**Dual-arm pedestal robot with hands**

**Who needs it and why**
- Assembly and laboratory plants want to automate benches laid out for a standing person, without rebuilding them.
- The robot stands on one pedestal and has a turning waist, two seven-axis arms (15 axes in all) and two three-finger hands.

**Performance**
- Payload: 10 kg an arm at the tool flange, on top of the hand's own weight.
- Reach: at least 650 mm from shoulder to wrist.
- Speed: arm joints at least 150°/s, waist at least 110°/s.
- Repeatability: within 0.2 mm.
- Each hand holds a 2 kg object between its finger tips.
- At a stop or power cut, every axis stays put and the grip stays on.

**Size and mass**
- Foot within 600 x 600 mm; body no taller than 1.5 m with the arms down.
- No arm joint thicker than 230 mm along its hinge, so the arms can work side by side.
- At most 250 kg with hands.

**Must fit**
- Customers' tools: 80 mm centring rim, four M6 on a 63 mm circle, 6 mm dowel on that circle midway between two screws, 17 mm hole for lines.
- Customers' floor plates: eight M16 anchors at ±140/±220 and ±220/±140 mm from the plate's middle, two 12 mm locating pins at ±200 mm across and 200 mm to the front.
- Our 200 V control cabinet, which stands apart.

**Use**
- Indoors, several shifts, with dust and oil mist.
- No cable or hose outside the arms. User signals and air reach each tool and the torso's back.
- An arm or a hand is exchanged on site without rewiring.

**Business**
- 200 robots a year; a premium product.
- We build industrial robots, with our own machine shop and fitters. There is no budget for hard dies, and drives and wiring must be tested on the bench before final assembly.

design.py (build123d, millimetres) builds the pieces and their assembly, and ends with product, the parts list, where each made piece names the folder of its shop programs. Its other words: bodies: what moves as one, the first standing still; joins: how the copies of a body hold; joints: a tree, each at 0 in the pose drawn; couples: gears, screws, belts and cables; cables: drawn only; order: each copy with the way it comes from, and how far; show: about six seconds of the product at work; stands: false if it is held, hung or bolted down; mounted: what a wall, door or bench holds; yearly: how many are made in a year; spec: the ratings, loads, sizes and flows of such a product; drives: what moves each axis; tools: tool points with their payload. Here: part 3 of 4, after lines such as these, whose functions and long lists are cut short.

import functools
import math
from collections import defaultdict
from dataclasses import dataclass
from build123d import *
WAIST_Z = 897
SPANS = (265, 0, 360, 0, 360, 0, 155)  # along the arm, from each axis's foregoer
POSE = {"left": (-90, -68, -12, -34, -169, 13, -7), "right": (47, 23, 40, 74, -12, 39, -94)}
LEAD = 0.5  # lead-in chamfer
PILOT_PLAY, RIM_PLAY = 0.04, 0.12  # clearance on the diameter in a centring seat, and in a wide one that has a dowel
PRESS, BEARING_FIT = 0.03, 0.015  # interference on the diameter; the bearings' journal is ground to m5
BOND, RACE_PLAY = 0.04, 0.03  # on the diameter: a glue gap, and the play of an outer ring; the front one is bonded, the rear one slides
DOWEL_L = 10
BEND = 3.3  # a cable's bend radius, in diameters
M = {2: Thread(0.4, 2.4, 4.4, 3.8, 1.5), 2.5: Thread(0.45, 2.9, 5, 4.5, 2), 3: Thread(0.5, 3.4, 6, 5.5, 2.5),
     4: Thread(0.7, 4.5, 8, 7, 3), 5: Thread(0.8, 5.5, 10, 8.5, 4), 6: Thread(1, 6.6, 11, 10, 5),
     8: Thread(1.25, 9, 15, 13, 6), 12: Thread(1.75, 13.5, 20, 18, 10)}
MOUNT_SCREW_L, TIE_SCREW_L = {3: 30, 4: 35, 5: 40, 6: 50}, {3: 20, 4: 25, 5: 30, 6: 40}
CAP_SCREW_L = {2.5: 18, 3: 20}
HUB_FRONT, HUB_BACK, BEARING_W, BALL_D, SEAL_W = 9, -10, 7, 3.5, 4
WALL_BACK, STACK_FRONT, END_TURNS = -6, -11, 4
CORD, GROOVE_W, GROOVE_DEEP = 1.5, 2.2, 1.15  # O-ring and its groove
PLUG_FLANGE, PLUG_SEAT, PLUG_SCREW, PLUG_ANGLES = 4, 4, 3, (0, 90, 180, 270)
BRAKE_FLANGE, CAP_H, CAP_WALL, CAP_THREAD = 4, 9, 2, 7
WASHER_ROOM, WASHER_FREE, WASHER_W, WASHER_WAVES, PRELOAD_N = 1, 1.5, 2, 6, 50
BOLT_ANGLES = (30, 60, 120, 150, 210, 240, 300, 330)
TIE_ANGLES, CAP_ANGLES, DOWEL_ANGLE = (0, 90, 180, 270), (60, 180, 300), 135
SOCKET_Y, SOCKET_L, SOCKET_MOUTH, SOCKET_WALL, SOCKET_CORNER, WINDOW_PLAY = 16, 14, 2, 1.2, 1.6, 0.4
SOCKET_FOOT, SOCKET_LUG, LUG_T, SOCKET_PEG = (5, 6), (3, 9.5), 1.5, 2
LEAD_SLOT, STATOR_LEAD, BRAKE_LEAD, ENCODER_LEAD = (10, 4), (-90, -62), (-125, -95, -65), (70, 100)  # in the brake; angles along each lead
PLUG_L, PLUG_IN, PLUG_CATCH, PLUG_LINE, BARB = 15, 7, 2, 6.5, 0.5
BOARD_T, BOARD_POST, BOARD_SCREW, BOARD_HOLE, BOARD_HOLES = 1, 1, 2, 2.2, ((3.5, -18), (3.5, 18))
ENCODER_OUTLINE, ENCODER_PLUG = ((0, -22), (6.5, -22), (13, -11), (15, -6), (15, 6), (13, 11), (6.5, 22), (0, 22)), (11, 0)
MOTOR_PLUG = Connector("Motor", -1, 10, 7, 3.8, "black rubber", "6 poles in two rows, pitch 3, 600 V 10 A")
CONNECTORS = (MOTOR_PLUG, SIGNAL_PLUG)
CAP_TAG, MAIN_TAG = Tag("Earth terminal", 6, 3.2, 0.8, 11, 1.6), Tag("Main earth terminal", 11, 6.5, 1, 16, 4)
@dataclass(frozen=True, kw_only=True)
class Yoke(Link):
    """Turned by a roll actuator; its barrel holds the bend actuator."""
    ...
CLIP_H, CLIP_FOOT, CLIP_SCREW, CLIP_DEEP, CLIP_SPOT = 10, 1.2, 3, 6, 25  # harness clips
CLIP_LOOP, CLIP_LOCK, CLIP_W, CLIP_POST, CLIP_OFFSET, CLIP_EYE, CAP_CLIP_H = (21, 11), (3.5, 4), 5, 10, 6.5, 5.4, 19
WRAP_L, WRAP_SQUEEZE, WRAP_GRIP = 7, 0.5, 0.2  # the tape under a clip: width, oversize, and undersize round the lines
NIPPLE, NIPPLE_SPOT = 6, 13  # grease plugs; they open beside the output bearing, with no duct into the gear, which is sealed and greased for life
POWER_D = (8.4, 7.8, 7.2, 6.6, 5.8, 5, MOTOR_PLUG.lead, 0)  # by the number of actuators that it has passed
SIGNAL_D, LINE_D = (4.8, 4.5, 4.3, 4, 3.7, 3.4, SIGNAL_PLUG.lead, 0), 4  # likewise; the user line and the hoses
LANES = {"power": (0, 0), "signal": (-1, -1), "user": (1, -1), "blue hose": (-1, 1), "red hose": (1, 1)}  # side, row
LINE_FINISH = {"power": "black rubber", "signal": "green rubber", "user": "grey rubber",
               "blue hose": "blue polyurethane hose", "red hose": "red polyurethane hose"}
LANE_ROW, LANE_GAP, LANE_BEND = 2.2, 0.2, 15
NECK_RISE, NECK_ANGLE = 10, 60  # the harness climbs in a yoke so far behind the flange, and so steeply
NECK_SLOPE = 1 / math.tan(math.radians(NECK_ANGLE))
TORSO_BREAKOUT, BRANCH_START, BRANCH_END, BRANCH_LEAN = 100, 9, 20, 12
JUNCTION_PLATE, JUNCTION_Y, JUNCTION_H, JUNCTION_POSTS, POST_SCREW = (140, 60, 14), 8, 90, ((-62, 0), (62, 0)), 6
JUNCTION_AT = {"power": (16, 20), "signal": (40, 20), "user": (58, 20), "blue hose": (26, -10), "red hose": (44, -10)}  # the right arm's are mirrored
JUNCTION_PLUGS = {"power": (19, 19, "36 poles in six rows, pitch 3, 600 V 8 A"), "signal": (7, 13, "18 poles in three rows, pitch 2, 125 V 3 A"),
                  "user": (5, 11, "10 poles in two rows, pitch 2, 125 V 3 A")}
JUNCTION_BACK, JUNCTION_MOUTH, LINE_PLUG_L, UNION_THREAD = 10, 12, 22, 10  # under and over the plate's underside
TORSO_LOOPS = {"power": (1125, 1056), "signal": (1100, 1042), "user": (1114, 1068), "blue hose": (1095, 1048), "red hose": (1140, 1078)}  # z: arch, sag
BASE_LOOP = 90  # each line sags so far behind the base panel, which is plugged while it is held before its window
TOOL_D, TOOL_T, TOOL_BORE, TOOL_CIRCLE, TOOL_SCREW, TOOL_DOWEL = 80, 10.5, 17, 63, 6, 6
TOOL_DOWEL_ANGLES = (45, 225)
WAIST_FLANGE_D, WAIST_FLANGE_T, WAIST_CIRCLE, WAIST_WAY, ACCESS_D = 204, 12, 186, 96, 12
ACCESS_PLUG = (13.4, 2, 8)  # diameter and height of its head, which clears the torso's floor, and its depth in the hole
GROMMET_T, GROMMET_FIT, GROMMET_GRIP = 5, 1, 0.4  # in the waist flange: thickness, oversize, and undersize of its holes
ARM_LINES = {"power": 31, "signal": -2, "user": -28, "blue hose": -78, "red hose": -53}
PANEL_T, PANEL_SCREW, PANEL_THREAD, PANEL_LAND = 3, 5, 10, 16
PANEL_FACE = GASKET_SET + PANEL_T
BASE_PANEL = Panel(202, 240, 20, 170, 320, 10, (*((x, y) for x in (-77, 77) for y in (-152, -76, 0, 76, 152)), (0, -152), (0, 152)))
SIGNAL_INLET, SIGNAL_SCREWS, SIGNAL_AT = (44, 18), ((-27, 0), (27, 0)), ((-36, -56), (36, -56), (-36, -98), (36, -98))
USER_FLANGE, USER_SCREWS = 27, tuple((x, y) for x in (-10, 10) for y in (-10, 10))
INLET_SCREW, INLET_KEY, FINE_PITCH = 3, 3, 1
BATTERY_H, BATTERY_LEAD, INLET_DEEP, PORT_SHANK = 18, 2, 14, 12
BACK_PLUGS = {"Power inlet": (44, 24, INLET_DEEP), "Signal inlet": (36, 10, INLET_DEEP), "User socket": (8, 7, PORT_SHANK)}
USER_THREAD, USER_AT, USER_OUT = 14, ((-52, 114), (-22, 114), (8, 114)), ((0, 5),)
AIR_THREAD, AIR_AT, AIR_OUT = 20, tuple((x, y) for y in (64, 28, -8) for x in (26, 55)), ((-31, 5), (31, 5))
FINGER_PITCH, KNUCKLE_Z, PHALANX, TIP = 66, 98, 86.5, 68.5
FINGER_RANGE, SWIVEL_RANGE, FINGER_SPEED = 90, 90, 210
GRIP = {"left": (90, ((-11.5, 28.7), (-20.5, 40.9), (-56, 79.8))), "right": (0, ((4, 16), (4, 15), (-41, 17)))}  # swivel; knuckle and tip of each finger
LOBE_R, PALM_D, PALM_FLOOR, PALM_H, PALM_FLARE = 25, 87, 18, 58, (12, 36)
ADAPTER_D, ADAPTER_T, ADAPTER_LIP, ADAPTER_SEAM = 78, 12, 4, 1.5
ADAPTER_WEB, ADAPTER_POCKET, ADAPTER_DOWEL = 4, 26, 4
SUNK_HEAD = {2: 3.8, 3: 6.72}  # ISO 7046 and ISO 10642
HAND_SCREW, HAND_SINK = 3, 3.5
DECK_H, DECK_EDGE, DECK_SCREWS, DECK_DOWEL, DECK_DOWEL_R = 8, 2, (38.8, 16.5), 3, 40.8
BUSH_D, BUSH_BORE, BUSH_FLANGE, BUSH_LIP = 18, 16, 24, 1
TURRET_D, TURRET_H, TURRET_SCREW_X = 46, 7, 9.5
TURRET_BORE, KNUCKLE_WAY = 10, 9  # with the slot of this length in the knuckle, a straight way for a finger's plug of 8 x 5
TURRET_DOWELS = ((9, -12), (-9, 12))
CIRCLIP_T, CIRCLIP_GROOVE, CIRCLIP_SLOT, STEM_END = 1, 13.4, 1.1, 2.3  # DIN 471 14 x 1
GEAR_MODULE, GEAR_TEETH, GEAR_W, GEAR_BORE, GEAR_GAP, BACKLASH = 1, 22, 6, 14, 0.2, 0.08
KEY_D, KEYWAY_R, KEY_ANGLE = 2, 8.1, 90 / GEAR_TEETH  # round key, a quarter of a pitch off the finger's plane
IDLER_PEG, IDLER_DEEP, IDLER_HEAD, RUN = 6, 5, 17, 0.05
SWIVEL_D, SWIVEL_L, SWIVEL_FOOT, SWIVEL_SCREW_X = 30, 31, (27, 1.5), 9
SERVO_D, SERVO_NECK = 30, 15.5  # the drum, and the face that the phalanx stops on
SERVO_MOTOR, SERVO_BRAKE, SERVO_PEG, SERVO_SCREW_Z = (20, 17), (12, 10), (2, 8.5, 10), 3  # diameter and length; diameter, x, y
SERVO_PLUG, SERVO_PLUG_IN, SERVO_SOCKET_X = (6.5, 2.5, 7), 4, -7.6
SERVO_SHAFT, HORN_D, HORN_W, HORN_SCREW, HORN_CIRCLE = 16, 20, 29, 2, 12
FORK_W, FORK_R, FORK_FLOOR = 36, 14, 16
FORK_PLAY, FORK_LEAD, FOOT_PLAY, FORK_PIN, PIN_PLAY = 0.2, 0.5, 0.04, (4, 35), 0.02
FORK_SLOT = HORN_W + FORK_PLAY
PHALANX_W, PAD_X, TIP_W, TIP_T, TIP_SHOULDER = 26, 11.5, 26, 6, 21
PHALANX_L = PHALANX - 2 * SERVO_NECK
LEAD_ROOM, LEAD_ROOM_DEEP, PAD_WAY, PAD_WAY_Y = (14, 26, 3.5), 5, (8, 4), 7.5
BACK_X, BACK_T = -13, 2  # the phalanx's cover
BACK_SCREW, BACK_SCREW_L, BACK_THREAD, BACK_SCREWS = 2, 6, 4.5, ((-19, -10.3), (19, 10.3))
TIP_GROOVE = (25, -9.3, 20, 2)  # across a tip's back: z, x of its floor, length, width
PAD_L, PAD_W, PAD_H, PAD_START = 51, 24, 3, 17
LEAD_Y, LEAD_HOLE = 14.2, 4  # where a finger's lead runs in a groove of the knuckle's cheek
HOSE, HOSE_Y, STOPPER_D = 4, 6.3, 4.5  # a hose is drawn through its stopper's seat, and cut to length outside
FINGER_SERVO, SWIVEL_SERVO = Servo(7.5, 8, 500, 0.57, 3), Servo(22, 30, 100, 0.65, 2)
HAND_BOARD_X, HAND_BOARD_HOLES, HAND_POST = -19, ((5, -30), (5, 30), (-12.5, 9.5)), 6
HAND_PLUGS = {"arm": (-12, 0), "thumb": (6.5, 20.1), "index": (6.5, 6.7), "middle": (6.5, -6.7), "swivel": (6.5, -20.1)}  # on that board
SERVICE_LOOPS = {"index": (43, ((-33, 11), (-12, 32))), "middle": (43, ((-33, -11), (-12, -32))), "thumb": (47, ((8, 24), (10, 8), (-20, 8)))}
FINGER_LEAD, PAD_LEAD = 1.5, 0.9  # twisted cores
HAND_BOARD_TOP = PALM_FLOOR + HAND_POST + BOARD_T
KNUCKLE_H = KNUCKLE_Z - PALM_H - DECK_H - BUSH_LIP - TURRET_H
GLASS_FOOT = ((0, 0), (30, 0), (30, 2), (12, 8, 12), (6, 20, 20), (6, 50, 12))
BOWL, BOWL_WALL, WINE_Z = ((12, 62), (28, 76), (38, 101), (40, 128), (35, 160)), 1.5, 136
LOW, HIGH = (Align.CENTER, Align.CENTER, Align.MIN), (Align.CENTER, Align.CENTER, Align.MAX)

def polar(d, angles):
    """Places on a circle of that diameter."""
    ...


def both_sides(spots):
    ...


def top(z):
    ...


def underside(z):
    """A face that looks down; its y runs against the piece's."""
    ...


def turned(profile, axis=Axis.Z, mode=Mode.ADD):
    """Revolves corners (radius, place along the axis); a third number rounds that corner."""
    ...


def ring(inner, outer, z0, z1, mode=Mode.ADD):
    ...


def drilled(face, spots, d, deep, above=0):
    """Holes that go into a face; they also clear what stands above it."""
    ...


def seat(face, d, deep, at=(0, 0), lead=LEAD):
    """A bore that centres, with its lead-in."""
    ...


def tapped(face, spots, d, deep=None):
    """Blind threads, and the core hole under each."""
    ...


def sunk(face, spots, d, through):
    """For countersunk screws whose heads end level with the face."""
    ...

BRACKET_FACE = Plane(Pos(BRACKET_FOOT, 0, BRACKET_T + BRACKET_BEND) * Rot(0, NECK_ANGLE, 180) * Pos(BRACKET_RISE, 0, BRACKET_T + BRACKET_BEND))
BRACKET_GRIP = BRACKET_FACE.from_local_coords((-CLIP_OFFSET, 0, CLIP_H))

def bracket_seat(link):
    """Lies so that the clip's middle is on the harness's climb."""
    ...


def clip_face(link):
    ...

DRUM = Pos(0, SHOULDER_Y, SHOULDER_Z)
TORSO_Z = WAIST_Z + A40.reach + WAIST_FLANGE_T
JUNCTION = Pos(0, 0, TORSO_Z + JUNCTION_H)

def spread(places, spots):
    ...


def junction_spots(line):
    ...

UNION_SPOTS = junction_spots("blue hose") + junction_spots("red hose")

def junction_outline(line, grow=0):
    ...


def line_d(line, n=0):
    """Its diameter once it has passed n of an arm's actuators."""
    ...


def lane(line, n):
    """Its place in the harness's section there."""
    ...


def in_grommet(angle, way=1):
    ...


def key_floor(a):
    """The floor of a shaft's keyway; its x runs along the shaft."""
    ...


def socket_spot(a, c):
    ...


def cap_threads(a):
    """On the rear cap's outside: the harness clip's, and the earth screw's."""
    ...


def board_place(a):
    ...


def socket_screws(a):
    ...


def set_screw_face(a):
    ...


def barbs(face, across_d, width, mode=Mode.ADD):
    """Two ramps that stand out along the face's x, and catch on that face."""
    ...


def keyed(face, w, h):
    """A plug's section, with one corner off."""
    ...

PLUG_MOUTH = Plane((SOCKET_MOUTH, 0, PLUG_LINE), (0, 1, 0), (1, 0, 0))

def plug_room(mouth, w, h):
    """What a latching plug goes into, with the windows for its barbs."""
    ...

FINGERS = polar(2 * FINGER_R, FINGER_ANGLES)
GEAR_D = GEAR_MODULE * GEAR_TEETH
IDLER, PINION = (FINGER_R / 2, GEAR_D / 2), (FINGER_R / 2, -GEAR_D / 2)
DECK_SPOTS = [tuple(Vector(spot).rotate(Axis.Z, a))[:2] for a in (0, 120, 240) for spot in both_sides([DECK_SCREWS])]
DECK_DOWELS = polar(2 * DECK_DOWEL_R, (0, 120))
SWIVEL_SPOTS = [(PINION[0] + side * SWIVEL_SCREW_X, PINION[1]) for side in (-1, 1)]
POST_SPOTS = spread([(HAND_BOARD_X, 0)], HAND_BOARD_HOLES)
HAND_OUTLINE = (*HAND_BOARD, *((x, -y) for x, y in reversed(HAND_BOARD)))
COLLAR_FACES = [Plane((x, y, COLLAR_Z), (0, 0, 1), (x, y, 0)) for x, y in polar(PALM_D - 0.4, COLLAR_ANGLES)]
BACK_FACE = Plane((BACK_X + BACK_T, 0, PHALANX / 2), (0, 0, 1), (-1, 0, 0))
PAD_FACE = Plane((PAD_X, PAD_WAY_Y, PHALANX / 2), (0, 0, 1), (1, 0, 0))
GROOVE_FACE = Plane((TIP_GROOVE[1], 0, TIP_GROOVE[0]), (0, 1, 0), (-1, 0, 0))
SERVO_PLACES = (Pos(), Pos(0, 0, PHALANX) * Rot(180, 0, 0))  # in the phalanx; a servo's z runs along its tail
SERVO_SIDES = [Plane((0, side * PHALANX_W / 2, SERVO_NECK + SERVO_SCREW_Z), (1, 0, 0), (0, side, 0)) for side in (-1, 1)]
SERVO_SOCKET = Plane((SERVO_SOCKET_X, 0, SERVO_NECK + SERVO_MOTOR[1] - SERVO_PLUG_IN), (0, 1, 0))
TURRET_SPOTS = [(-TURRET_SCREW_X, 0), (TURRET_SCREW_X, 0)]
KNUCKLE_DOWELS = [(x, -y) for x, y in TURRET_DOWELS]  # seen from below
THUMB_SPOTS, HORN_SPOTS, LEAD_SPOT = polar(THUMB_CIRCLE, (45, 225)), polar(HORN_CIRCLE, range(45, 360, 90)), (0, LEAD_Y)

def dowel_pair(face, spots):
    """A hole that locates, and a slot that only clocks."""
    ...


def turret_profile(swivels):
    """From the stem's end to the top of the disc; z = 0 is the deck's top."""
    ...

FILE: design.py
def make_turret(swivels):
    outside = turret_profile(swivels)
    low, high, bore = outside[0][1], outside[-1][1], TURRET_BORE / 2
    with BuildPart() as turret:
        turned([*outside, (bore + LEAD, high), (bore, high - LEAD), (bore, low + LEAD), (bore + LEAD, low)])
        drilled(top(high), TURRET_SPOTS, HAND_SCREW, high)
        drilled(top(high), TURRET_DOWELS, DECK_DOWEL, high)
        if swivels:
            ring(CIRCLIP_GROOVE, BUSH_BORE, low + STEM_END - CIRCLIP_SLOT, low + STEM_END, Mode.SUBTRACT)
            drilled(top(low), polar(GEAR_BORE, [KEY_ANGLE]), KEY_D, 0, above=GEAR_W + STEM_END)
        else:
            drilled(top(high), THUMB_SPOTS, HAND_SCREW, high)
    return turret.part


def fork(way):
    """Slot, lead-in and holes of a fork round the y axis that opens up (1) or down (-1)."""
    half = [(FORK_SLOT / 2, -FORK_FLOOR), (FORK_SLOT / 2, FORK_R - FORK_LEAD), (FORK_SLOT / 2 + 2 * FORK_LEAD, FORK_R + FORK_LEAD)]
    with BuildSketch(Plane.YZ) as slot:
        Polygon(*((way * y, way * z) for y, z in (*half, *((-y, z) for y, z in reversed(half)))), align=None)
    extrude(slot.sketch, 2 * FORK_R, both=True, mode=Mode.SUBTRACT)
    drilled(cheek(way), HORN_SPOTS, M[HORN_SCREW].clear, 2)
    drilled(cheek(way), HORN_SPOTS, M[HORN_SCREW].bore, 0, above=HORN_SCREW)
    drilled(cheek(way).offset(HORN_SCREW), [(0, 0)], FORK_PIN[0], FORK_W)


def cheek(way):
    """The seat of the horn's screws."""
    return Plane((0, -way * (FORK_W / 2 - HORN_SCREW), 0), x_dir=(1, 0, 0), z_dir=(0, -way, 0))


def knuckle_outline():
    with BuildSketch(Plane.XZ) as outline:
        Circle(FORK_R)
        Rectangle(2 * FORK_R, KNUCKLE_H, align=(Align.CENTER, Align.MAX))
    return outline.sketch


def make_knuckle():
    with BuildPart() as knuckle:
        extrude(knuckle_outline(), FORK_W / 2, both=True)
        fork(1)
        drilled(top(-HORN_D / 2 + 1), [LEAD_SPOT], LEAD_HOLE, KNUCKLE_H)
        with BuildSketch(top(-FORK_FLOOR)):
            SlotCenterPoint((0, KNUCKLE_WAY / 2), (0, 0), TURRET_BORE)
        extrude(amount=-KNUCKLE_H, mode=Mode.SUBTRACT)
        drilled(top(-FORK_FLOOR), TURRET_SPOTS, M[HAND_SCREW].clear, KNUCKLE_H)
        drilled(top(-FORK_FLOOR), TURRET_SPOTS, M[HAND_SCREW].bore, HAND_SINK)
        dowel_pair(underside(-KNUCKLE_H), KNUCKLE_DOWELS)
    return knuckle.part


def phalanx_outline():
    with BuildSketch(BACK_FACE) as outline:
        Rectangle(PHALANX_L, PHALANX_W)
    return outline.sketch


def make_phalanx():
    (wide, long, corner), (peg, *spot) = LEAD_ROOM, SERVO_PEG
    with BuildPart() as phalanx:
        extrude(phalanx_outline(), BACK_X + BACK_T - PAD_X)
        for place in SERVO_PLACES:
            seat(Plane(place * underside(SERVO_NECK).location), SERVO_MOTOR[0], PHALANX_L)
            drilled(Plane(place).offset(SERVO_NECK), [tuple(spot)], peg, 0, above=2 * peg)
            for side in SERVO_SIDES:
                sunk(Plane(place * side.location), [(0, 0)], BACK_SCREW, PHALANX_W / 4)
        with BuildSketch(BACK_FACE):
            RectangleRounded(long, wide, corner)
        extrude(amount=-LEAD_ROOM_DEEP, mode=Mode.SUBTRACT)
        with BuildSketch(PAD_FACE):  # passes the plugs on the pad's lead
            SlotOverall(*PAD_WAY)
        extrude(amount=-PAD_X, mode=Mode.SUBTRACT)
        tapped(BACK_FACE, BACK_SCREWS, BACK_SCREW, BACK_THREAD)
    return phalanx.part


def make_phalanx_cover():
    with BuildPart() as cover:
        with BuildSketch():
            RectangleRounded(PHALANX_L - LEAD, PHALANX_W, 1)
        extrude(amount=BACK_T)
        sunk(top(BACK_T), BACK_SCREWS, BACK_SCREW, BACK_T)
    return cover.part


def tip_outline():
    with BuildSketch() as outline:
        Polygon((PAD_X, 0), (PAD_X, TIP), (PAD_X - TIP_T, TIP), (-FORK_R, FORK_FLOOR), (-FORK_R, 0), align=None)
        Circle(FORK_R)
        fillet([v for v in outline.vertices() if 1 < v.Y < TIP - 1], 6)
        fillet(outline.vertices().group_by(Axis.Y)[-1].sort_by(Axis.X)[0], 3)
    return Plane.XZ * outline.sketch


def make_finger_tip():
    with BuildPart() as tip:
        extrude(tip_outline(), FORK_W / 2, both=True)
        fork(-1)
        with Locations(*((0, side * (TIP_W / 2 + 5), TIP_SHOULDER) for side in (-1, 1))):
            Box(4 * FORK_R, 10, TIP, align=LOW, mode=Mode.SUBTRACT)
        with BuildSketch(GROOVE_FACE):
            SlotOverall(*TIP_GROOVE[2:])
        extrude(amount=TIP_T, mode=Mode.SUBTRACT)
    return tip.part

def make_gear():
    pitch, base = GEAR_D / 2, GEAR_D / 2 * math.cos(math.radians(20))
    root, crest = pitch - 1.25 * GEAR_MODULE, pitch + GEAR_MODULE

    def flank(r, side):
        involute = lambda x: math.tan(math.acos(base / x)) - math.acos(base / x)
        angle = (math.pi * GEAR_MODULE / 2 - BACKLASH) / GEAR_D + involute(pitch) - involute(max(r, base))
        return r * math.cos(angle), side * r * math.sin(angle)

    with BuildPart() as gear:
        with BuildSketch(mode=Mode.PRIVATE) as tooth:
            with BuildLine():
                for side in (-1, 1):
                    Spline(*(flank(base + (crest - base) * i / 4, side) for i in range(5)))
                Line(flank(crest, -1), flank(crest, 1))
                Polyline(flank(base, -1), flank(root - 1, -1), flank(root - 1, 1), flank(base, 1))
            make_face()
        with BuildSketch():
            Circle(root)
            with PolarLocations(0, GEAR_TEETH):
                add(tooth.sketch)
        extrude(amount=GEAR_W)
        seat(top(GEAR_W), GEAR_BORE, GEAR_W)
        Box(KEYWAY_R, KEY_D + BOND, GEAR_W, align=(Align.MIN, Align.CENTER, Align.MIN), mode=Mode.SUBTRACT)
    return gear.part


def idler_profile():
    """From the peg's end to the head; z = 0 is the deck's underside."""
    peg, journal, low = (IDLER_PEG + PRESS) / 2, (GEAR_BORE - RUN) / 2, -GEAR_W - 1.5 * GEAR_GAP
    return [(peg - LEAD, IDLER_DEEP), (peg, IDLER_DEEP - LEAD), (peg, 0), (journal, 0), (journal, low), (IDLER_HEAD / 2, low), (IDLER_HEAD / 2, low - 2)]


def make_idler_pin():
    outside = idler_profile()
    with BuildPart() as pin:
        turned([*outside, (0, outside[-1][1]), (0, IDLER_DEEP)])
    return pin.part


def make_hand_board():
    with BuildPart() as board:
        with BuildSketch():
            Polygon(*HAND_OUTLINE, align=None)
        extrude(amount=BOARD_T)
        drilled(top(BOARD_T), HAND_BOARD_HOLES, BOARD_HOLE, BOARD_T)
    return board.part


def make_finger_servo():
    """Its joint's axis is y; a peg clocks its tail in the phalanx, and two screws hold it."""
    motor, brake, (peg, *spot) = (SERVO_MOTOR[0] - PILOT_PLAY) / 2, SERVO_BRAKE[0] / 2, SERVO_PEG
    step = SERVO_NECK + SERVO_MOTOR[1]
    with BuildPart() as case:
        with BuildSketch(Plane.XZ) as drum:
            Circle(SERVO_D / 2)
            with Locations((PAD_X, 0)):
                Rectangle(PAD_X - BACK_X, SERVO_NECK, align=(Align.MAX, Align.MIN))
            fillet([v for v in drum.vertices() if 1 < v.Y < SERVO_NECK - 1], 6)
        extrude(amount=PHALANX_W / 2, both=True)
        turned([(0, SERVO_NECK), (motor, SERVO_NECK), (motor, step - LEAD / 2), (motor - LEAD / 2, step), (brake, step),
                (brake, step + SERVO_BRAKE[1]), (0, step + SERVO_BRAKE[1])])
        with Locations((*spot, SERVO_NECK)):
            Cylinder((peg - PILOT_PLAY) / 2, 1.5 * peg, align=LOW)
        drilled(Plane.XZ.offset(PHALANX_W / 2), [(0, 0)], SERVO_SHAFT + RUN, PHALANX_W)
        for side in SERVO_SIDES:
            drilled(side, [(0, 0)], BACK_SCREW, BACK_SCREW_L + 1)
        extrude(keyed(SERVO_SOCKET, *SERVO_PLUG[:2]), SERVO_PLUG_IN, mode=Mode.SUBTRACT)
    return case.part


def make_servo_plug():
    with BuildPart() as plug:
        extrude(keyed(SERVO_SOCKET, *SERVO_PLUG[:2]), SERVO_PLUG[2])
    return plug.part


def make_finger_servo_output():
    """Along z, with the driving horn on +z and its foot on -y."""
    r, horn, inner, outer = SERVO_SHAFT / 2, HORN_D / 2, PHALANX_W / 2 + 0.1, HORN_W / 2
    with BuildPart() as output:
        turned([(0, -outer), (horn, -outer), (horn, -inner), (r, -inner), (r, inner), (0, inner)])
        with BuildSketch(top(inner)):
            Circle(horn)
            Rectangle(HORN_D, FORK_FLOOR - FOOT_PLAY, align=(Align.CENTER, Align.MAX))
        extrude(amount=outer - inner)
        ends = output.edges().group_by(Axis.Z)
        chamfer(ends[0] + ends[-1], FORK_LEAD)
        drilled(top(outer), HORN_SPOTS, HORN_SCREW, 5)
        drilled(top(outer), [(0, 0)], FORK_PIN[0] + PIN_PLAY, HORN_W)
    return output.part


def make_swivel_servo():
    r, foot, high = SWIVEL_D / 2, SWIVEL_FOOT[0] / 2, SWIVEL_FOOT[1]
    with BuildPart() as case:
        turned([(0, 0), (foot, 0), (foot, high), (r, high), (r, SWIVEL_L), (0, SWIVEL_L)])
        drilled(top(SWIVEL_L), [(0, 0)], SERVO_SHAFT + RUN, 8)
        drilled(underside(0), [(-SWIVEL_SCREW_X, 0), (SWIVEL_SCREW_X, 0)], 3, 7)
    return case.part


def make_swivel_servo_output():
    step, r, peg = PALM_H - PALM_FLOOR - GEAR_GAP - GEAR_W, SERVO_SHAFT / 2, (GEAR_BORE - BOND) / 2
    with BuildPart() as output:
        turned([(0, SWIVEL_L - 8), (r, SWIVEL_L - 8), (r, step), (peg, step), (peg, step + GEAR_W - 1), (peg - LEAD, step + GEAR_W - LEAD),
                (0, step + GEAR_W - LEAD)])
        with Locations((0, 0, step)):
            Box(peg + KEY_D / 2 - 0.1, KEY_D, GEAR_W - 1, align=(Align.MIN, Align.CENTER, Align.MIN))
    return output.part


def make_pad():
    with BuildPart() as pad:
        Box(PAD_H, PAD_W, PAD_L, align=(Align.MIN, Align.CENTER, Align.MIN))
        chamfer(pad.edges().group_by(Axis.X)[-1], 0.3)
    return pad.part


def make_bush():
    with BuildPart() as bush:
        ring(BUSH_BORE, BUSH_D + PRESS, -DECK_H, 0)
        ring(BUSH_BORE, BUSH_FLANGE, 0, BUSH_LIP)
    return bush.part


def make_hose_stopper():
    with BuildPart() as stopper:
        barb = [(r, z - ADAPTER_WEB) for r, z in ((0, -5), (1.1, -5), (1.4, -3), (1.25, -3), (1.25, 0))]
        turned([*barb, ((STOPPER_D + PRESS) / 2, -ADAPTER_WEB), ((STOPPER_D + PRESS) / 2, 0), (2.8, 0), (2.8, 2), (0, 2)])
    return stopper.part


def make_circlip():
    r = CIRCLIP_GROOVE / 2
    with BuildPart() as circlip:
        with BuildSketch():
            with Locations((0.5, 0)):
                Circle(r + 1.6)
            Rectangle(2 * r, 8.6, align=(Align.MAX, Align.CENTER))
            Circle(r + 3.5, mode=Mode.INTERSECT)
            Circle(r, mode=Mode.SUBTRACT)
            Rectangle(2 * r, 1.8, align=(Align.MAX, Align.CENTER), mode=Mode.SUBTRACT)
            with Locations(*both_sides([(-8.1, 2.6)])):
                Circle(0.85, mode=Mode.SUBTRACT)
        extrude(amount=CIRCLIP_T)
    return circlip.part


def make_post(d, flats, high):
    with BuildPart() as post:
        with BuildSketch():
            RegularPolygon(flats / 2, 6, major_radius=False)
        extrude(amount=high)
        Cylinder(d / 2, 1.5 * d, align=HIGH)
        drilled(top(high), [(0, 0)], d, 2.5 * d)
    return post.part


def bowl_inside():
    with BuildSketch(Plane.XZ) as inside:
        with BuildLine():
            wall = Spline((0, BOWL[0][1] + 3), *((r - BOWL_WALL * (2 if i == 0 else 1), z) for i, (r, z) in enumerate(BOWL[1:])))
            Polyline(wall @ 1, (0, BOWL[-1][1]), wall @ 0)
        make_face()
    return inside.sketch


def make_glass():
    with BuildPart() as glass:
        turned([*GLASS_FOOT, BOWL[0], (0, BOWL[0][1])])
        with BuildSketch(Plane.XZ):
            with BuildLine():
                Spline(*BOWL)
                Polyline(BOWL[-1], (0, BOWL[-1][1]), (0, BOWL[0][1]), BOWL[0])
            make_face()
        revolve()
        revolve(bowl_inside(), mode=Mode.SUBTRACT)
    return glass.part


def make_wine():
    with BuildPart() as wine:
        revolve(bowl_inside())
        split(bisect_by=top(WINE_Z), keep=Keep.BOTTOM)
    return wine.part


# ================================================================ standard parts
def key_socket(z, across_flats, deep):
    with BuildSketch(top(z)) as hexagon:
        RegularPolygon(across_flats / 2, 6, major_radius=False)
    extrude(hexagon.sketch, -deep, mode=Mode.SUBTRACT)


def make_screw(d, length):
    with BuildPart() as screw:
        turned([(0, -length), (d / 2, -length), (d / 2, 0), (M[d].head / 2, 0), (M[d].head / 2, d), (0, d)])
        key_socket(d, M[d].key, 0.55 * d)
    return screw.part


def make_sunk_screw(d, length):
    head = SUNK_HEAD[d] / 2
    with BuildPart() as screw:
        turned([(0, -length), (d / 2, -length), (d / 2, d / 2 - head), (head, 0), (0, 0)])
        key_socket(0, 2 * d / 3, 0.4 * d)
    return screw.part


def make_set_screw(d, length):
    with BuildPart() as screw:
        Cylinder(d / 2, length, align=HIGH)
        key_socket(0, 0.45 * d, 0.4 * length)
    return screw.part


def make_dowel(d, length=DOWEL_L):
    with BuildPart() as dowel:
        Cylinder(d / 2, length, align=LOW)
        chamfer(dowel.edges().filter_by(GeomType.CIRCLE), d / 10)
    return dowel.part


def make_grease_plug():
    with BuildPart() as plug:
        turned([(0, -4), (NIPPLE / 2, -4), (NIPPLE / 2, 0), (5.5, 0), (5.5, 1), (4.5, 2), (0, 2)])
        key_socket(2, 3, 3)
    return plug.part


def make_access_plug():
    """Closes a hole of the waist flange against dust and oil mist from the waist's seam."""
    r, (head, high, deep) = (ACCESS_D + GROMMET_GRIP) / 2, ACCESS_PLUG
    with BuildPart() as plug:
        turned([(0, -deep), (r - LEAD, -deep), (r, LEAD - deep), (r, 0), (head / 2, 0), (head / 2, high), (0, high)])
    return plug.part


def back_room(w, h, deep):
    plug_room(underside(-deep), w, h)


def make_inlet(size, screws, plug):
    """A rectangular feed-through connector with its flange on z = 0."""
    w, h = size
    with BuildPart() as inlet:
        with BuildSketch():
            RectangleRounded(w + 17, h + 11, 4)
        extrude(amount=3)
        with BuildSketch():
            RectangleRounded(w, h, 4)
        extrude(amount=INLET_DEEP, both=True)
        with BuildSketch(top(INLET_DEEP)):
            RectangleRounded(w - 5, h - 5, 2)
            with Locations((w / 4, (h - 5) / 2)):
                Rectangle(INLET_KEY, INLET_KEY, mode=Mode.SUBTRACT)
        extrude(amount=-9, mode=Mode.SUBTRACT)
        drilled(top(3), screws, M[INLET_SCREW].clear, 3)
        back_room(*plug)
    return inlet.part


def make_user_socket():
    with BuildPart() as socket:
        turned([(0, -PORT_SHANK), (USER_THREAD / 2, -PORT_SHANK), (USER_THREAD / 2, 0), (11, 0), (11, 3), (8, 3), (8, 13), (6, 13), (6, 6), (0, 6)])
        back_room(*BACK_PLUGS["User socket"])
    return socket.part


def make_user_inlet():
    """The same connector on a square flange."""
    socket = make_user_socket()
    with BuildPart() as inlet:
        add(socket)
        with BuildSketch():
            RectangleRounded(USER_FLANGE, USER_FLANGE, 3)
        extrude(amount=3)
        drilled(top(3), USER_SCREWS, M[INLET_SCREW].clear, 3)
    return inlet.part


def make_junction_socket(line):
    """Ends a line of the column's harness; it passes the waist's bore, and snaps into the junction plate from below."""
    w, h, _ = JUNCTION_PLUGS[line]
    with BuildPart() as socket:
        extrude(top(-JUNCTION_BACK) * junction_outline(line), JUNCTION_BACK + JUNCTION_MOUTH)
        extrude(junction_outline(line, 2), -1.5)
        barbs(Plane((0, 0, PANEL_T + 0.1), (0, 1, 0)), h + 2 * SOCKET_WALL, 4)
        plug_room(top(JUNCTION_MOUTH), w, h)
    return socket.part


def make_hose_union():
    with BuildPart() as union:
        with BuildSketch():
            RegularPolygon(6, 6, major_radius=False)
        extrude(amount=JUNCTION_MOUTH - PANEL_T)
        Cylinder(UNION_THREAD / 2, JUNCTION_BACK + PANEL_T, align=HIGH)
        drilled(top(JUNCTION_MOUTH), [(0, 0)], HOSE, 2 * JUNCTION_MOUTH + PANEL_T)
    return union.part


def make_air_port():
    with BuildPart() as port:  # PT 3/8, with its plug
        with BuildSketch():
            RegularPolygon(12, 6, major_radius=False, rotation=30)
        extrude(amount=8)
        Cylinder(AIR_THREAD / 2, PORT_SHANK, align=HIGH)
        drilled(top(8), [(0, 0)], 16.7, 1)
        key_socket(7, 8, 5)
    return port.part


def make_battery():
    with BuildPart() as battery:
        Box(62, 12, 3, align=LOW)
        Box(46, 34, BATTERY_H, align=LOW)
        drilled(top(3), SIGNAL_SCREWS, M[INLET_SCREW].clear, 3)
    return battery.part


# ================================================================ where each copy stands, and in which order it goes in
PLACES, BODIES = defaultdict(list), defaultdict(list)
JOINS, JOINTS, COUPLES, DRIVES, TOOLS, CABLES, ORDER = [], [], [], [], [], [], []
UP, DOWN = (0, 0, 1), (0, 0, -1)
PAST_CLIP = ((PLUG_L, 0, 0), (0, 4, 0), (0, 0, 60))
PAIRS = ((1, "red rubber"), (-1, "grey rubber"))
# how each link's own axes lie in the arm's: x outward, z toward the shoulder cover
LINK_TURNS = (Rot(0, 180, 0), Rot(0, 0, 0), Rot(0, 0, 180), Rot(180, 0, 0), Rot(0, 180, 0), Rot(0, 0, 0))


def point(place, spot=(0, 0, 0)):
    return [round(v, 4) for v in (place * Pos(*spot)).position]


def heading(place, way=UP):
    return [round(v, 6) for v in ((place * Pos(*way)).position - place.position).normalized()]


def put(piece, place, body):
    PLACES[piece].append(place)
    BODIES[body].append(copy := f"{piece}-{len(PLACES[piece])}")
    return copy


def step(steps, copies, place, way=UP, travel=60):
    steps.append({"put": list(copies), "from": heading(place, way), "travel": travel})
    return copies[0]


def fit(steps, piece, place, body, way=UP, travel=60, join=None):
    """One copy in a step of its own; join is (other copy, kind)."""
    copy = step(steps, [put(piece, place, body)], place, way, travel)
    if join:
        JOINS.append([copy, *join])
    return copy


def screw(steps, d, length, place, face, spots, body, travel=0):
    place = place * face.location
    step(steps, [put(f"Screw M{d}x{length}", place * Pos(*spot), body) for spot in spots], place, UP, travel or length + 2)


def bring(steps, piece, place, body, moves, join=None):
    """One copy that comes in round a corner; moves are its way out, along the axes of its place."""
    copy = put(piece, place, body)
    steps.append({"put": [copy], "path": [[round(b - a, 4) for a, b in zip(point(place), point(place, move))] for move in moves]})
    if join:
        JOINS.append([copy, *join])


def fit_group(steps, name, inner, place, way=UP, travel=120):
    steps.append({"group": name, "steps": inner})
    step(steps, [f"@{name}"], place, way, travel)


def hinge(name, on, moves, place, axis=UP, limits=None, angle=0):
    joint = {"name": name, "type": "hinge", "on": on, "moves": moves, "at": point(place), "axis": heading(place, axis)}
    JOINTS.append(joint | ({"range": [round(v - angle, 1) for v in limits]} if limits else {}))


def run(body, place, corners, radius):
    """A cable's points along straight stretches with round bends."""
    corners = [Vector(c) for c in corners]
    ways = [(b - a).normalized() for a, b in zip(corners, corners[1:])]
    spots = [(corners[0], ways[0])]
    for corner, before, after in zip(corners[1:], ways, ways[1:]):
        half = math.radians(before.get_angle(after)) / 2
        lead, bulge = radius * math.tan(half), radius / math.cos(half) - radius
        spots += [(corner - before * lead, before), (corner + (after - before).normalized() * bulge, before + after), (corner + after * lead, after)]
    return [[body, point(place, spot), heading(place, way)] for spot, way in (*spots, (corners[-1], ways[-1]))]


def cable(d, through, finish="black rubber"):
    CABLES.append({"d": d, "finish": finish, "through": through})


def lead(d, body, place, corners, finish="black rubber"):
    cable(d, run(body, place, corners, BEND * d), finish)


def pairs(d, body, place, corners, apart):
    """Two leads side by side."""
    for side, finish in PAIRS:
        lead(d, body, place, [Vector(c) + Vector(apart) * side for c in corners], finish)


def earth(steps, tag, d, length, face, body, spot, *corners):
    """A ring terminal under a screw of its own, and its lead, which starts along that face."""
    way = (Vector(corners[0]) - Vector(spot)).normalized()
    fit(steps, tag.name, face * Plane(spot, x_dir=way, z_dir=UP).location, body, travel=15)
    screw(steps, d, length, face, top(tag.t), [spot], body)
    lead(tag.lead, body, face * Pos(0, 0, tag.lift), [Vector(spot) + way * tag.length, *corners], "green-yellow rubber")


def cap_face(a, place):
    return place * underside(a.back).location


def plug_end(a, c):
    return socket_spot(a, c) + (SOCKET_MOUTH - PLUG_IN + PLUG_L, 0, PLUG_LINE)


def plug_in(steps, a, place, body, sockets, moves=PAST_CLIP):
    """The harness's two plugs; moves are the motor plug's way out, seen on the rear cap, and the other's is mirrored."""
    for c, socket in zip(CONNECTORS, sockets):
        ways = [PLUG_MOUTH.to_local_coords(PLUG_MOUTH.origin + (x, -c.side * y, z)) for x, y, z in moves]
        bring(steps, f"{c.name} plug", cap_face(a, place) * Pos(socket_spot(a, c)) * PLUG_MOUTH.location, body, ways, (socket, "snap"))


def actuator(name, a, place, on, out, moves, gearing, speed):
    """Builds one actuator aside; gives its steps and its sockets. place stands with its own link, out with the next."""
    steps, rotor, n, ratio = [], f"{name} rotor", a.size, gearing.ratio
    reducer, rear = f"{n} i{ratio}", cap_face(a, place)

    def bearing(into, z):
        rings = [put(f"Bearing outer ring {n}", place * Pos(0, 0, z), on), put(f"Bearing inner ring {n}", place * Pos(0, 0, z), rotor)]
        step(into, rings, place, DOWN, 80)
        return rings

    frame, spindle = fit(steps, f"Frame {n}", place, on), []
    # A stepped mandrel that stops on the front bearing's shoulder presses the seal in level with it.
    fit(steps, f"Oil seal {n}", place * Pos(0, 0, HUB_FRONT - BEARING_W - SEAL_W), on, join=(frame, "press"))
    shaft = fit(spindle, f"Shaft {n}", place, rotor)
    fixed = bearing(spindle, HUB_FRONT - BEARING_W)  # pressed on by its inner ring
    fit_group(steps, f"{name} shaft", spindle, place, travel=100)
    fit(steps, f"Wave washer {n}", place * Pos(0, 0, HUB_BACK + BEARING_W + WASHER_ROOM / 2), on, DOWN)
    floating = bearing(steps, HUB_BACK)
    JOINS.extend(([fixed[0], frame, "glue"], [fixed[1], shaft, "press"], [floating[1], shaft, "glue"]))
    bring(steps, "Parallel key", place * key_floor(a).location, rotor, [(0, 0, 4), (-40, 0, 0)], (shaft, "glue"))
    yoke = fit(steps, f"Rotor yoke {n}", place, rotor, DOWN, join=(shaft, "glue"))
    motor = [put(f"Stator {n}", place, on), put(f"Rotor {n}", place, rotor)]
    step(steps, motor, place, DOWN, 70)
    hub = step(steps, [put(f"Brake hub {n}", place, rotor), put(f"Brake lining {n}", place, rotor), put(f"Brake {n}", place, on)], place, DOWN)
    JOINS.extend(([motor[0], frame, "glue"], [motor[1], yoke, "glue"], [hub, shaft, "glue"]))
    fit(steps, "Encoder board", place * board_place(a), on)
    screw(steps, BOARD_SCREW, 5, place * board_place(a), top(BOARD_T), BOARD_HOLES, on)
    fit(steps, f"Encoder disc {n}", place, rotor, DOWN)
    fit(steps, "Set screw", place * set_screw_face(a).location, rotor, travel=5)
    sockets = [fit(steps, f"{c.name} socket", rear * Pos(socket_spot(a, c)), on) for c in CONNECTORS]
    screw(steps, BOARD_SCREW, 5, rear, top(LUG_T - CAP_H), socket_screws(a), on, 25)
    cap = fit(steps, f"Rear cap {n}", place, on, DOWN)
    screw(steps, a.cap_screw, CAP_SCREW_L[a.cap_screw], rear, top(0), polar(a.cap_circle, CAP_ANGLES), on)
    fit(steps, f"Guard tube {n}", place, on, DOWN, a.face - a.back + 10, (cap, "glue"))
    earth(steps, CAP_TAG, a.cap_screw, 6, rear, on, cap_threads(a)[1], socket_spot(a, MOTOR_PLUG) + (SOCKET_MOUTH - SOCKET_L, 3))
    fit(steps, f"Dowel {a.screw}", place * Pos(*polar(a.circle, [DOWEL_ANGLE])[0], -a.flange - DOWEL_L / 2), on, DOWN, join=(frame, "press"))
    fit(steps, f"O-ring {n}", place * Pos(0, 0, -GROOVE_DEEP / 2), on)
    gear = [put(f"Wave generator {reducer}", place, rotor), put(f"Flexspline {reducer}", place, on),
            put(f"Roller ring {reducer}", place, on), put(f"Circular spline {reducer}", out, moves)]
    step(steps, gear, place)
    screw(steps, a.screw, TIE_SCREW_L[a.screw], place, top(a.ring), polar(a.circle, TIE_ANGLES), on)
    screw(steps, PLUG_SCREW, 8, place, top(a.wave_back + PLUG_SEAT), polar(a.plug_circle, PLUG_ANGLES), rotor)
    sealed = []
    cover = fit(sealed, f"Seal cover {n}", out, moves, join=(gear[-1], "glue"))
    fit(sealed, f"Oil seal {n}", out * underside(a.seal_floor).location, moves, join=(cover, "press"))
    fit_group(steps, f"{name} front seal", sealed, out, travel=20)

    hinge(rotor, on, rotor, place)
    COUPLES.append({"follows": rotor, "drive": name, "ratio": ratio + 1, "between": gear[::3], "unit": True})  # the flexspline is held
    DRIVES.append({"joint": name, "by": motor, "rated": gearing.rated(a), "peak": gearing.peak, "speed": speed, "brake": True})
    x, y, board = a.socket_x, SOCKET_Y + SOCKET_FOOT[1] / 2, board_place(a) * Pos(*ENCODER_PLUG, BOARD_T)
    # Each lead runs part of the way round, so its socket is held up while the contacts are clicked in.
    for d, start, r, angles, z, end, finish in ((3, a.stack_back - END_TURNS, a.lead_r, STATOR_LEAD, 3, x - 1, "orange rubber"),
                                                (1.5, a.brake_back, a.lead_r + 3, BRAKE_LEAD, 5.5, x + 1, "yellow rubber")):
        arc = [(*spot, a.brake_back - z) for spot in (*polar(2 * r, angles), (end, -y))]
        lead(d, on, place, [(*arc[0][:2], start), *arc], finish)
    arc = [(*spot, a.brake_back - 6) for spot in ((x, y), *polar(2 * a.lead_r + 2, ENCODER_LEAD))]
    lead(1.5, on, place, [*arc, tuple(board.position)], "green rubber")
    return steps, sockets


def set_on(name, a, face, piece, place, body, onward=None, steps=ORDER, travel=60):
    """Sets a link or flange on a reducer's output. Its dowels are pressed in first, on the bench, so no press force passes the rollers.

    onward is the middle of the dowel that clocks the next link, seen from the output's face."""
    pinned = []
    load = fit(pinned, piece, place, body)
    fit(pinned, f"Dowel {a.screw}", face * Pos(*polar(a.out_circle, [DOWEL_ANGLE])[0], -DOWEL_L / 2), body, DOWN, join=(load, "press"))
    if onward:
        fit(pinned, f"Dowel {a.screw}", face * Pos(*onward) * Pos(0, 0, -DOWEL_L / 2), body, join=(load, "press"))
    fit_group(steps, f"{name} dowelled load", pinned, face, travel=travel)
    return load


def bolt_on(a, out, thick, body, steps=ORDER):
    """Screws a link or flange to a reducer's output."""
    length = min(v for v in (12, 16, 20) if v >= thick + 1.3 * a.screw)
    screw(steps, a.screw, length, out, top(a.face + thick), polar(a.out_circle, BOLT_ANGLES), body, 60)


def harness_bend(n):
    return max(BEND * POWER_D[n], LANE_BEND)


def lanes(body, place, corners, n, side_way):
    """The harness's lines, once they have passed n actuators, along corners that lie square to side_way."""
    middle = run(body, place, corners, harness_bend(n))
    return {line: [[body, point(Plane(at, side_way, way).location, lane(line, n)), way] for _, at, way in middle] for line in LANES}


def wound(start, end, line):
    """A line's point halfway along a bore, where it winds round the power line."""
    (body, a, _), (_, b, _) = start[line][-1], end[line][0]
    core = [Vector(start["power"][-1][1]), Vector(end["power"][0][1])]
    u, v = Vector(a) - core[0], Vector(b) - core[1]
    aside = (u + v).normalized() * u.length if line != "power" else u
    return [[body, point(Pos((core[0] + core[1]) / 2 + aside)), heading(Pos(), Vector(b) - Vector(a))]]


def clip_on(steps, piece, d, place, body):
    """Screws a clip down; gives it, and the middle of its loop."""
    copy = fit(steps, piece, place, body, travel=30)
    screw(steps, d, 6, place, top(CLIP_FOOT), [(0, 0)], body)
    return copy, place * Pos(-CLIP_OFFSET, 0, CAP_CLIP_H if piece == "Cap clip" else CLIP_H)


def tie(steps, clip, body, n, side_way, sense):
    """Wraps the harness in a clip, whose strap is then drawn tight; sense is 1 if the hand lies toward the clip's screw."""
    copy, loop = clip
    wrap = put(f"Harness wrap {n}", Plane(point(loop), side_way, heading(loop, (sense, 0, 0))).location, body)
    steps.append({"put": [wrap], "in_place": "wound"})
    JOINS.append([copy, wrap, "clamp"])


def branch(a, c, place, breakout, knee):
    """From a line's point at the breakout to its plug; knee is the last bend, seen from the plug."""
    (body, at, way), rear = breakout, cap_face(a, place)
    corners = [at, Vector(at) + Vector(way) * BRANCH_START, point(rear, plug_end(a, c) + knee), point(rear, plug_end(a, c))]
    lead(c.lead, body, Pos(), corners, c.finish)


def through_link(link, k):
    """Corners from the bore of actuator k to the link's breakout, and on into the next bore; the branches' knee; the plugs' way out.

    The branches leave right behind a clip, so no joint's twist reaches their plugs."""
    before, after = harness_bend(k + 1) + 1, harness_bend(k + 2) + 1
    if isinstance(link, Yoke):
        rise, high = link.plate - NECK_RISE, link.joint - link.bend.flange - link.bend.back + CAP_CLIP_H
        z = bracket_seat(link).origin.Z + BRACKET_GRIP.Z + BRACKET_FACE.x_dir.Z * WRAP_L / 2
        breakout = (rise - NECK_SLOPE * z, 0, z)
        return ([(rise + NECK_SLOPE * before, 0, 0), (rise, 0, 0), breakout],
                [breakout, (rise - NECK_SLOPE * high, 0, high), (0, 0, high), (0, 0, high - after)],
                (BRANCH_END, 0, 0), PAST_CLIP)
    high = clip_face(link).origin.Z + CLIP_H
    breakout, (down, on) = (clip_face(link).origin.X - CLIP_OFFSET + WRAP_L / 2, 0, high), link.duct
    return ([(0, 0, high - before), (0, 0, high), breakout], [breakout, (down, 0, high), (on, 0, 0), (on + after, 0, 0)],
            (high - plug_end(link.roll, MOTOR_PLUG).X, 0, BRANCH_LEAN), [(PLUG_IN + 0.2, 0, 0), (0, 0, 6), (60, 0, 0)])


def hand_drive(joint, by, servo):
    return {"joint": joint, "by": by, "rated": servo.rated, "peak": servo.peak, "speed": FINGER_SPEED, "brake": True}


def finger(name, palm, deck, spot, turn, angles, swivels):
    """Builds one finger aside; gives its steps, its turret, the body of that, and the ends of its two leads."""
    steps, base, inner, outer = [], f"{name} turret" if swivels else palm, f"{name} phalanx", f"{name} tip"
    foot = deck * Pos(*spot, DECK_H) * Rot(0, 0, turn)
    root = foot * Pos(0, 0, BUSH_LIP + TURRET_H + KNUCKLE_H)
    phalanx = root * Rot(0, angles[0], 0)
    tip = phalanx * Pos(0, 0, PHALANX) * Rot(0, angles[1], 0)
    stand = []  # the lead's plug drops straight through knuckle and turret as they are slid onto the servo
    turret = fit(stand, "Finger turret" if swivels else "Thumb turret", foot, base)
    for pin in TURRET_DOWELS:
        fit(stand, f"Dowel {DECK_DOWEL}", root * Pos(*pin, -KNUCKLE_H - DOWEL_L / 2), base, join=(turret, "press"))
    knuckle = fit(stand, "Knuckle", root, base, travel=20)
    screw(stand, HAND_SCREW, 10, root, top(-FORK_FLOOR - HAND_SINK), TURRET_SPOTS, base)
    link, end = fit(steps, "Phalanx", phalanx, inner), put("Finger tip", tip, outer)
    fit(steps, "Tactile pad", phalanx * Pos(PAD_X, 0, (PHALANX - PAD_L) / 2), inner, (1, 0, 0), 4, (link, "glue"))
    ends = (("knuckle", knuckle, root, base, 1), ("curl", end, tip, outer, -1))
    for (joint, forked, place, body, way), seated, angle in zip(ends, SERVO_PLACES, angles):
        case = phalanx * seated
        servo = [put("Finger servo", case, inner), put("Finger servo output", place * Rot(90 * way, 0, 0), body)]
        step(steps, servo, case, DOWN, 30)
        for side in SERVO_SIDES:
            fit(steps, "Sunk screw M2", case * side.location, inner, travel=10)
        bring(steps, "Servo plug", case, inner, [(0, 0, SERVO_PLUG_IN + 1), (-20, 0, 0)], (servo[0], "press"))
        if forked == knuckle:
            fit_group(steps, f"{name} stand", stand, root, DOWN, 40)
        else:
            step(steps, [end], tip, travel=40)
        fit(steps, "Fork pin", place * Rot(90 * way, 0, 0) * Pos(0, 0, -FORK_PIN[1] / 2), body, travel=40, join=(forked, "press"))
        screw(steps, HORN_SCREW, 5, place, cheek(way), HORN_SPOTS, body)
        hinge(f"{name} {joint}", *(body, inner)[::way], place, (0, 1, 0), (-FINGER_RANGE, FINGER_RANGE), angle)
        DRIVES.append(hand_drive(f"{name} {joint}", servo, FINGER_SERVO))
    back = phalanx * BACK_FACE.location
    fit(steps, "Phalanx cover", back, inner, travel=10)
    step(steps, [put("Sunk screw M2", back * Pos(*at, BACK_T), inner) for at in BACK_SCREWS], back, travel=10)
    fit(steps, "Tactile pad", tip * Pos(PAD_X, 0, PAD_START), outer, (1, 0, 0), 4, (end, "glue"))

    x, z, y = SERVO_SOCKET_X, SERVO_SOCKET.origin.Z + SERVO_PLUG[2], PAD_LEAD / 2 - HORN_W / 2
    pairs(FINGER_LEAD, inner, phalanx, [(x, -1, z), (x, -1, PHALANX - z)], (0, FINGER_LEAD / 2, 0))
    corners = [(x, 2, z), (x + 1, 4, z + 3), (-3, PAD_WAY_Y, PHALANX / 2), (PAD_X, PAD_WAY_Y, PHALANX / 2)]
    pairs(PAD_LEAD, inner, phalanx, corners, (-0.3, PAD_LEAD / 2, 0))
    pairs(PAD_LEAD, outer, tip, [(7, y, 7), (PAD_X + 1.5, y, 12), (PAD_X + 1.5, 1 - PAD_W / 2, PAD_START)], (0.7, 0, 0))
    corners = [(0, 0, -KNUCKLE_H - 8), (0, 0, 1 - KNUCKLE_H), (0, LEAD_Y, -FORK_FLOOR - 4), (0, LEAD_Y, -HORN_D / 2)]
    rising = [run(base, root * Pos(side * FINGER_LEAD / 2, 0, 0), corners, BEND * FINGER_LEAD) for side, _ in PAIRS]
    return steps, turret, base, rising


def hand_plug(name):
    return HAND_BOARD_X + HAND_PLUGS[name][0], HAND_PLUGS[name][1]


def hand_adapter(side, place, body):
    """With the outer clips still open, the user line is drawn out of the flange and its socket snapped in; the hoses pass through the adapter."""
    steps = []
    adapter = fit(steps, "Hand adapter", place, body)
    for spot, d, z, way in zip(polar(TOOL_CIRCLE, TOOL_DOWEL_ANGLES), (TOOL_DOWEL, ADAPTER_DOWEL), (0, ADAPTER_T), (DOWN, UP)):
        fit(steps, f"Dowel {d}", place * Pos(*spot, z - DOWEL_L / 2), body, way, join=(adapter, "press"))
    fit(steps, "Arm socket", place, body, DOWN, join=(adapter, "snap"))
    fit_group(ORDER, f"{side} adapter", steps, place, travel=30)
    screw(ORDER, TOOL_SCREW, 12, place, top(ADAPTER_WEB), polar(TOOL_CIRCLE, TIE_ANGLES), body)
    for spot in both_sides([(0, HOSE_Y)]):  # each is pushed into its hose in the open, and then pressed home
        fit(ORDER, "Hose stopper", place * Pos(*spot, ADAPTER_WEB), body, travel=20, join=(adapter, "press"))

def hand(side, place, body):
    """Builds one hand aside, and plugs it onto its adapter."""
    swivel, curls = GRIP[side]
    deck, gears, floor = place * Pos(0, 0, PALM_H), place * Pos(0, 0, PALM_H - GEAR_GAP - GEAR_W), place * Pos(0, 0, PALM_FLOOR)
    board, turned_by = floor * Pos(HAND_BOARD_X, 0, HAND_POST), Rot(0, 0, KEY_ANGLE + swivel)
    drive, idle, unit = f"{side} swivel", f"{side} idler", []
    palm = fit(unit, "Palm", place, body)
    fit(unit, "Hand plug", floor * Rot(180, 0, 0), body, DOWN, join=(palm, "snap"))
    servo = [put("Swivel servo", floor * Pos(*PINION), body), put("Swivel servo output", floor * Pos(*PINION) * turned_by, drive)]
    step(unit, servo, place)
    screw(unit, HAND_SCREW, 8, place, underside(ADAPTER_T + HAND_SINK), [(x, -y) for x, y in SWIVEL_SPOTS], body)
    step(unit, [put("Board post", floor * Pos(*spot), body) for spot in POST_SPOTS], place)
    pinion = fit(unit, "Swivel gear", gears * Pos(*PINION, GEAR_W) * turned_by * Rot(180, 0, 0), drive, DOWN, join=(servo[1], "glue"))
    fit(unit, "Hand board", board, body)
    screw(unit, BOARD_SCREW, 5, board, top(BOARD_T), HAND_BOARD_HOLES, body)

    steps, wheels = [], []
    plate = fit(steps, "Deck", deck, body)
    for spot in DECK_DOWELS:
        fit(steps, f"Dowel {DECK_DOWEL}", deck * Pos(*spot, -DOWEL_L / 2), body, DOWN, join=(plate, "press"))
    for k, (name, spot, turn, angles) in enumerate(zip(SERVICE_LOOPS, FINGERS, (180 + swivel, 180 - swivel, 0), curls)):
        plug, (level, loop), name, swivels = hand_plug(name), SERVICE_LOOPS[name], f"{side} {name}", name != "thumb"
        if swivels:
            fit(steps, "Turret bush", deck * Pos(*spot, DECK_H), body, travel=10, join=(plate, "press"))
        inner, turret, base, rising = finger(name, body, deck, spot, turn, angles, swivels)
        fit_group(steps, name, inner, deck, travel=18)
        if swivels:
            wheel, sense = gears * Pos(*spot) * Rot(0, 0, turn + KEY_ANGLE), (-1) ** k
            wheels.append(fit(steps, "Swivel gear", wheel, base, DOWN))
            fit(steps, "Round key", wheel * Pos(GEAR_BORE / 2, 0), base, DOWN, join=(turret, "glue"))
            fit(steps, "Circlip", wheel * Pos(0, 0, -CIRCLIP_T), base, DOWN, 10, (turret, "snap"))
            hinge(base, body, base, deck * Pos(*spot), limits=sorted((0, sense * SWIVEL_RANGE)), angle=sense * swivel)
        else:
            screw(steps, HAND_SCREW, 12, deck * Pos(*spot), underside(0), [(u, -v) for u, v in THUMB_SPOTS], body)
        for (s, finish), upper in zip(PAIRS, rising):
            z, shift = level + s * FINGER_LEAD / 2, Pos(*polar(s * FINGER_LEAD, [turn])[0])
            corners = [(*plug, HAND_BOARD_TOP), *((*corner, z) for corner in (plug, *loop, spot)), (*spot, z + 6)]
            cable(FINGER_LEAD, run(body, place * shift, corners, BEND * FINGER_LEAD) + upper, finish)
    idler = fit(steps, "Swivel gear", gears * Pos(*IDLER) * Rot(0, 0, KEY_ANGLE - swivel), idle, DOWN)
    fit(steps, "Idler pin", deck * Pos(*IDLER), body, DOWN, join=(plate, "press"))
    fit_group(unit, f"{side} fingers", steps, deck, travel=30)
    for x, y in DECK_SPOTS:  # with the fingers stretched, a straight driver reaches them
        bring(unit, f"Screw M{HAND_SCREW}x10", deck * Pos(x, y, DECK_H - HAND_SINK), body, [(0, 0, 24), (3 * x, 3 * y, 0)])
    fit_group(ORDER, f"{side} hand", unit, place, travel=30)
    for face in COLLAR_FACES:
        fit(ORDER, "Sunk screw M3", place * face.location, body, travel=15)

    plug, z = hand_plug("swivel"), HAND_BOARD_TOP + 14
    pairs(FINGER_LEAD, body, place, [(*plug, HAND_BOARD_TOP), (*plug, z), (*spread([PINION], polar(SWIVEL_D, [196]))[0], z)], (0.2, -0.75, 0))
    plug, z = hand_plug("arm"), HAND_BOARD_TOP + 20
    lead(LINE_D, body, place, [(0, 0, PALM_FLOOR + 1), (0, 0, z), (*plug, z), (*plug, HAND_BOARD_TOP)], LINE_FINISH["user"])
    hinge(drive, body, drive, gears * Pos(*PINION), limits=(0, SWIVEL_RANGE), angle=swivel)
    hinge(idle, body, idle, gears * Pos(*IDLER))
    DRIVES.append(hand_drive(drive, servo, SWIVEL_SERVO))
    for follows, driver, between in ((idle, drive, [idler, pinion]), (f"{side} index turret", idle, [wheels[0], idler]),
                                     (f"{side} middle turret", drive, [wheels[1], pinion])):
        COUPLES.append({"follows": follows, "drive": driver, "ratio": -1, "between": between})


def arm_frames(side):
    frame, frames = DRUM * (Rot(90, 0, 0) if side == "left" else Rot(0, 0, 180) * Rot(-90, 0, 0)), []
    for k, (span, angle) in enumerate(zip(SPANS, POSE[side])):
        frame = frame * Pos(span, 0, 0) * (Rot(0, 0, angle) if k % 2 else Rot(angle, 0, 0))
        frames.append(frame)
    return frames


def behind(panel, spot, *depths):
    """Points behind a fitting, from the panel's outer face."""
    return [panel.plane.from_local_coords((*spot, PANEL_FACE - deep)) for deep in depths]


def line_end(line):
    """How far behind a panel's face it starts: at its plug, or a hose at its port."""
    return PORT_SHANK if "hose" in line else (PORT_SHANK if line == "user" else INLET_DEEP) + LINE_PLUG_L - PLUG_IN


def up_the_column(line, inlet, x, y, *corners):
    """From the back of an inlet on the base panel, by a slack loop, through the waist's bore at x, y, and by corners in the torso."""
    radius = BEND * line_d(line)
    start, bend = behind(BASE_PANEL, inlet, line_end(line), line_end(line) + 10 + radius)
    low = bend.Z - BASE_LOOP
    below = [start, bend, (bend.X, bend.Y - 60, low), (3 * x, 2 * y - 30, low), (3 * x, 2 * y - 30, 420), (x, y, WAIST_Z - 250), (x, y, WAIST_Z - 160)]
    above = [(x, y, TORSO_Z - GROMMET_T - 1), (x, y, TORSO_Z + 25), *corners]
    cable(line_d(line), run("base", Pos(), below, radius) + run("torso", Pos(), above, radius), LINE_FINISH[line])


def junction(steps, face):
    """Stands the junction plate on the waist flange, and snaps the column's sockets into it; gives those of each arm."""
    step(steps, [put("Junction post", face * Pos(*spot, WAIST_FLANGE_T), "torso") for spot in JUNCTION_POSTS], face)
    plate = fit(steps, "Junction plate", JUNCTION, "torso")
    screw(steps, POST_SCREW, 12, JUNCTION, top(PANEL_T), JUNCTION_POSTS, "torso")
    step(steps, [put("Hose union", JUNCTION * Pos(*spot, PANEL_T), "torso") for spot in UNION_SPOTS], JUNCTION, travel=20)
    return [{line: fit(steps, f"Junction {line} socket", JUNCTION * Pos(*junction_spots(line)[k]), "torso", DOWN, 20, (plate, "snap"))
             for line in JUNCTION_PLUGS} for k in range(2)]


def from_junction(line, way, inlet, breakout):
    """Lays a line of the column's harness up to the junction plate; gives the arm's line from there, by a slack loop, to J1's breakout."""
    x, y, z = way * JUNCTION_AT[line][0], JUNCTION_AT[line][1], JUNCTION.position.Z
    up_the_column(line, inlet, *in_grommet(ARM_LINES[line], way), (x, y, z - JUNCTION_BACK - 15), (x, y, z - JUNCTION_BACK))
    (arch, sag), (u, v, _), start = TORSO_LOOPS[line], breakout, z + JUNCTION_MOUTH + (LINE_PLUG_L - PLUG_IN) * (line in JUNCTION_PLUGS)
    middle = (x + u) / 2, (y + v) / 2
    return run("torso", Pos(), [(x, y, start), (x, y, arch), (*middle, arch), (*middle, sag), (u, v, sag), breakout], BEND * line_d(line))
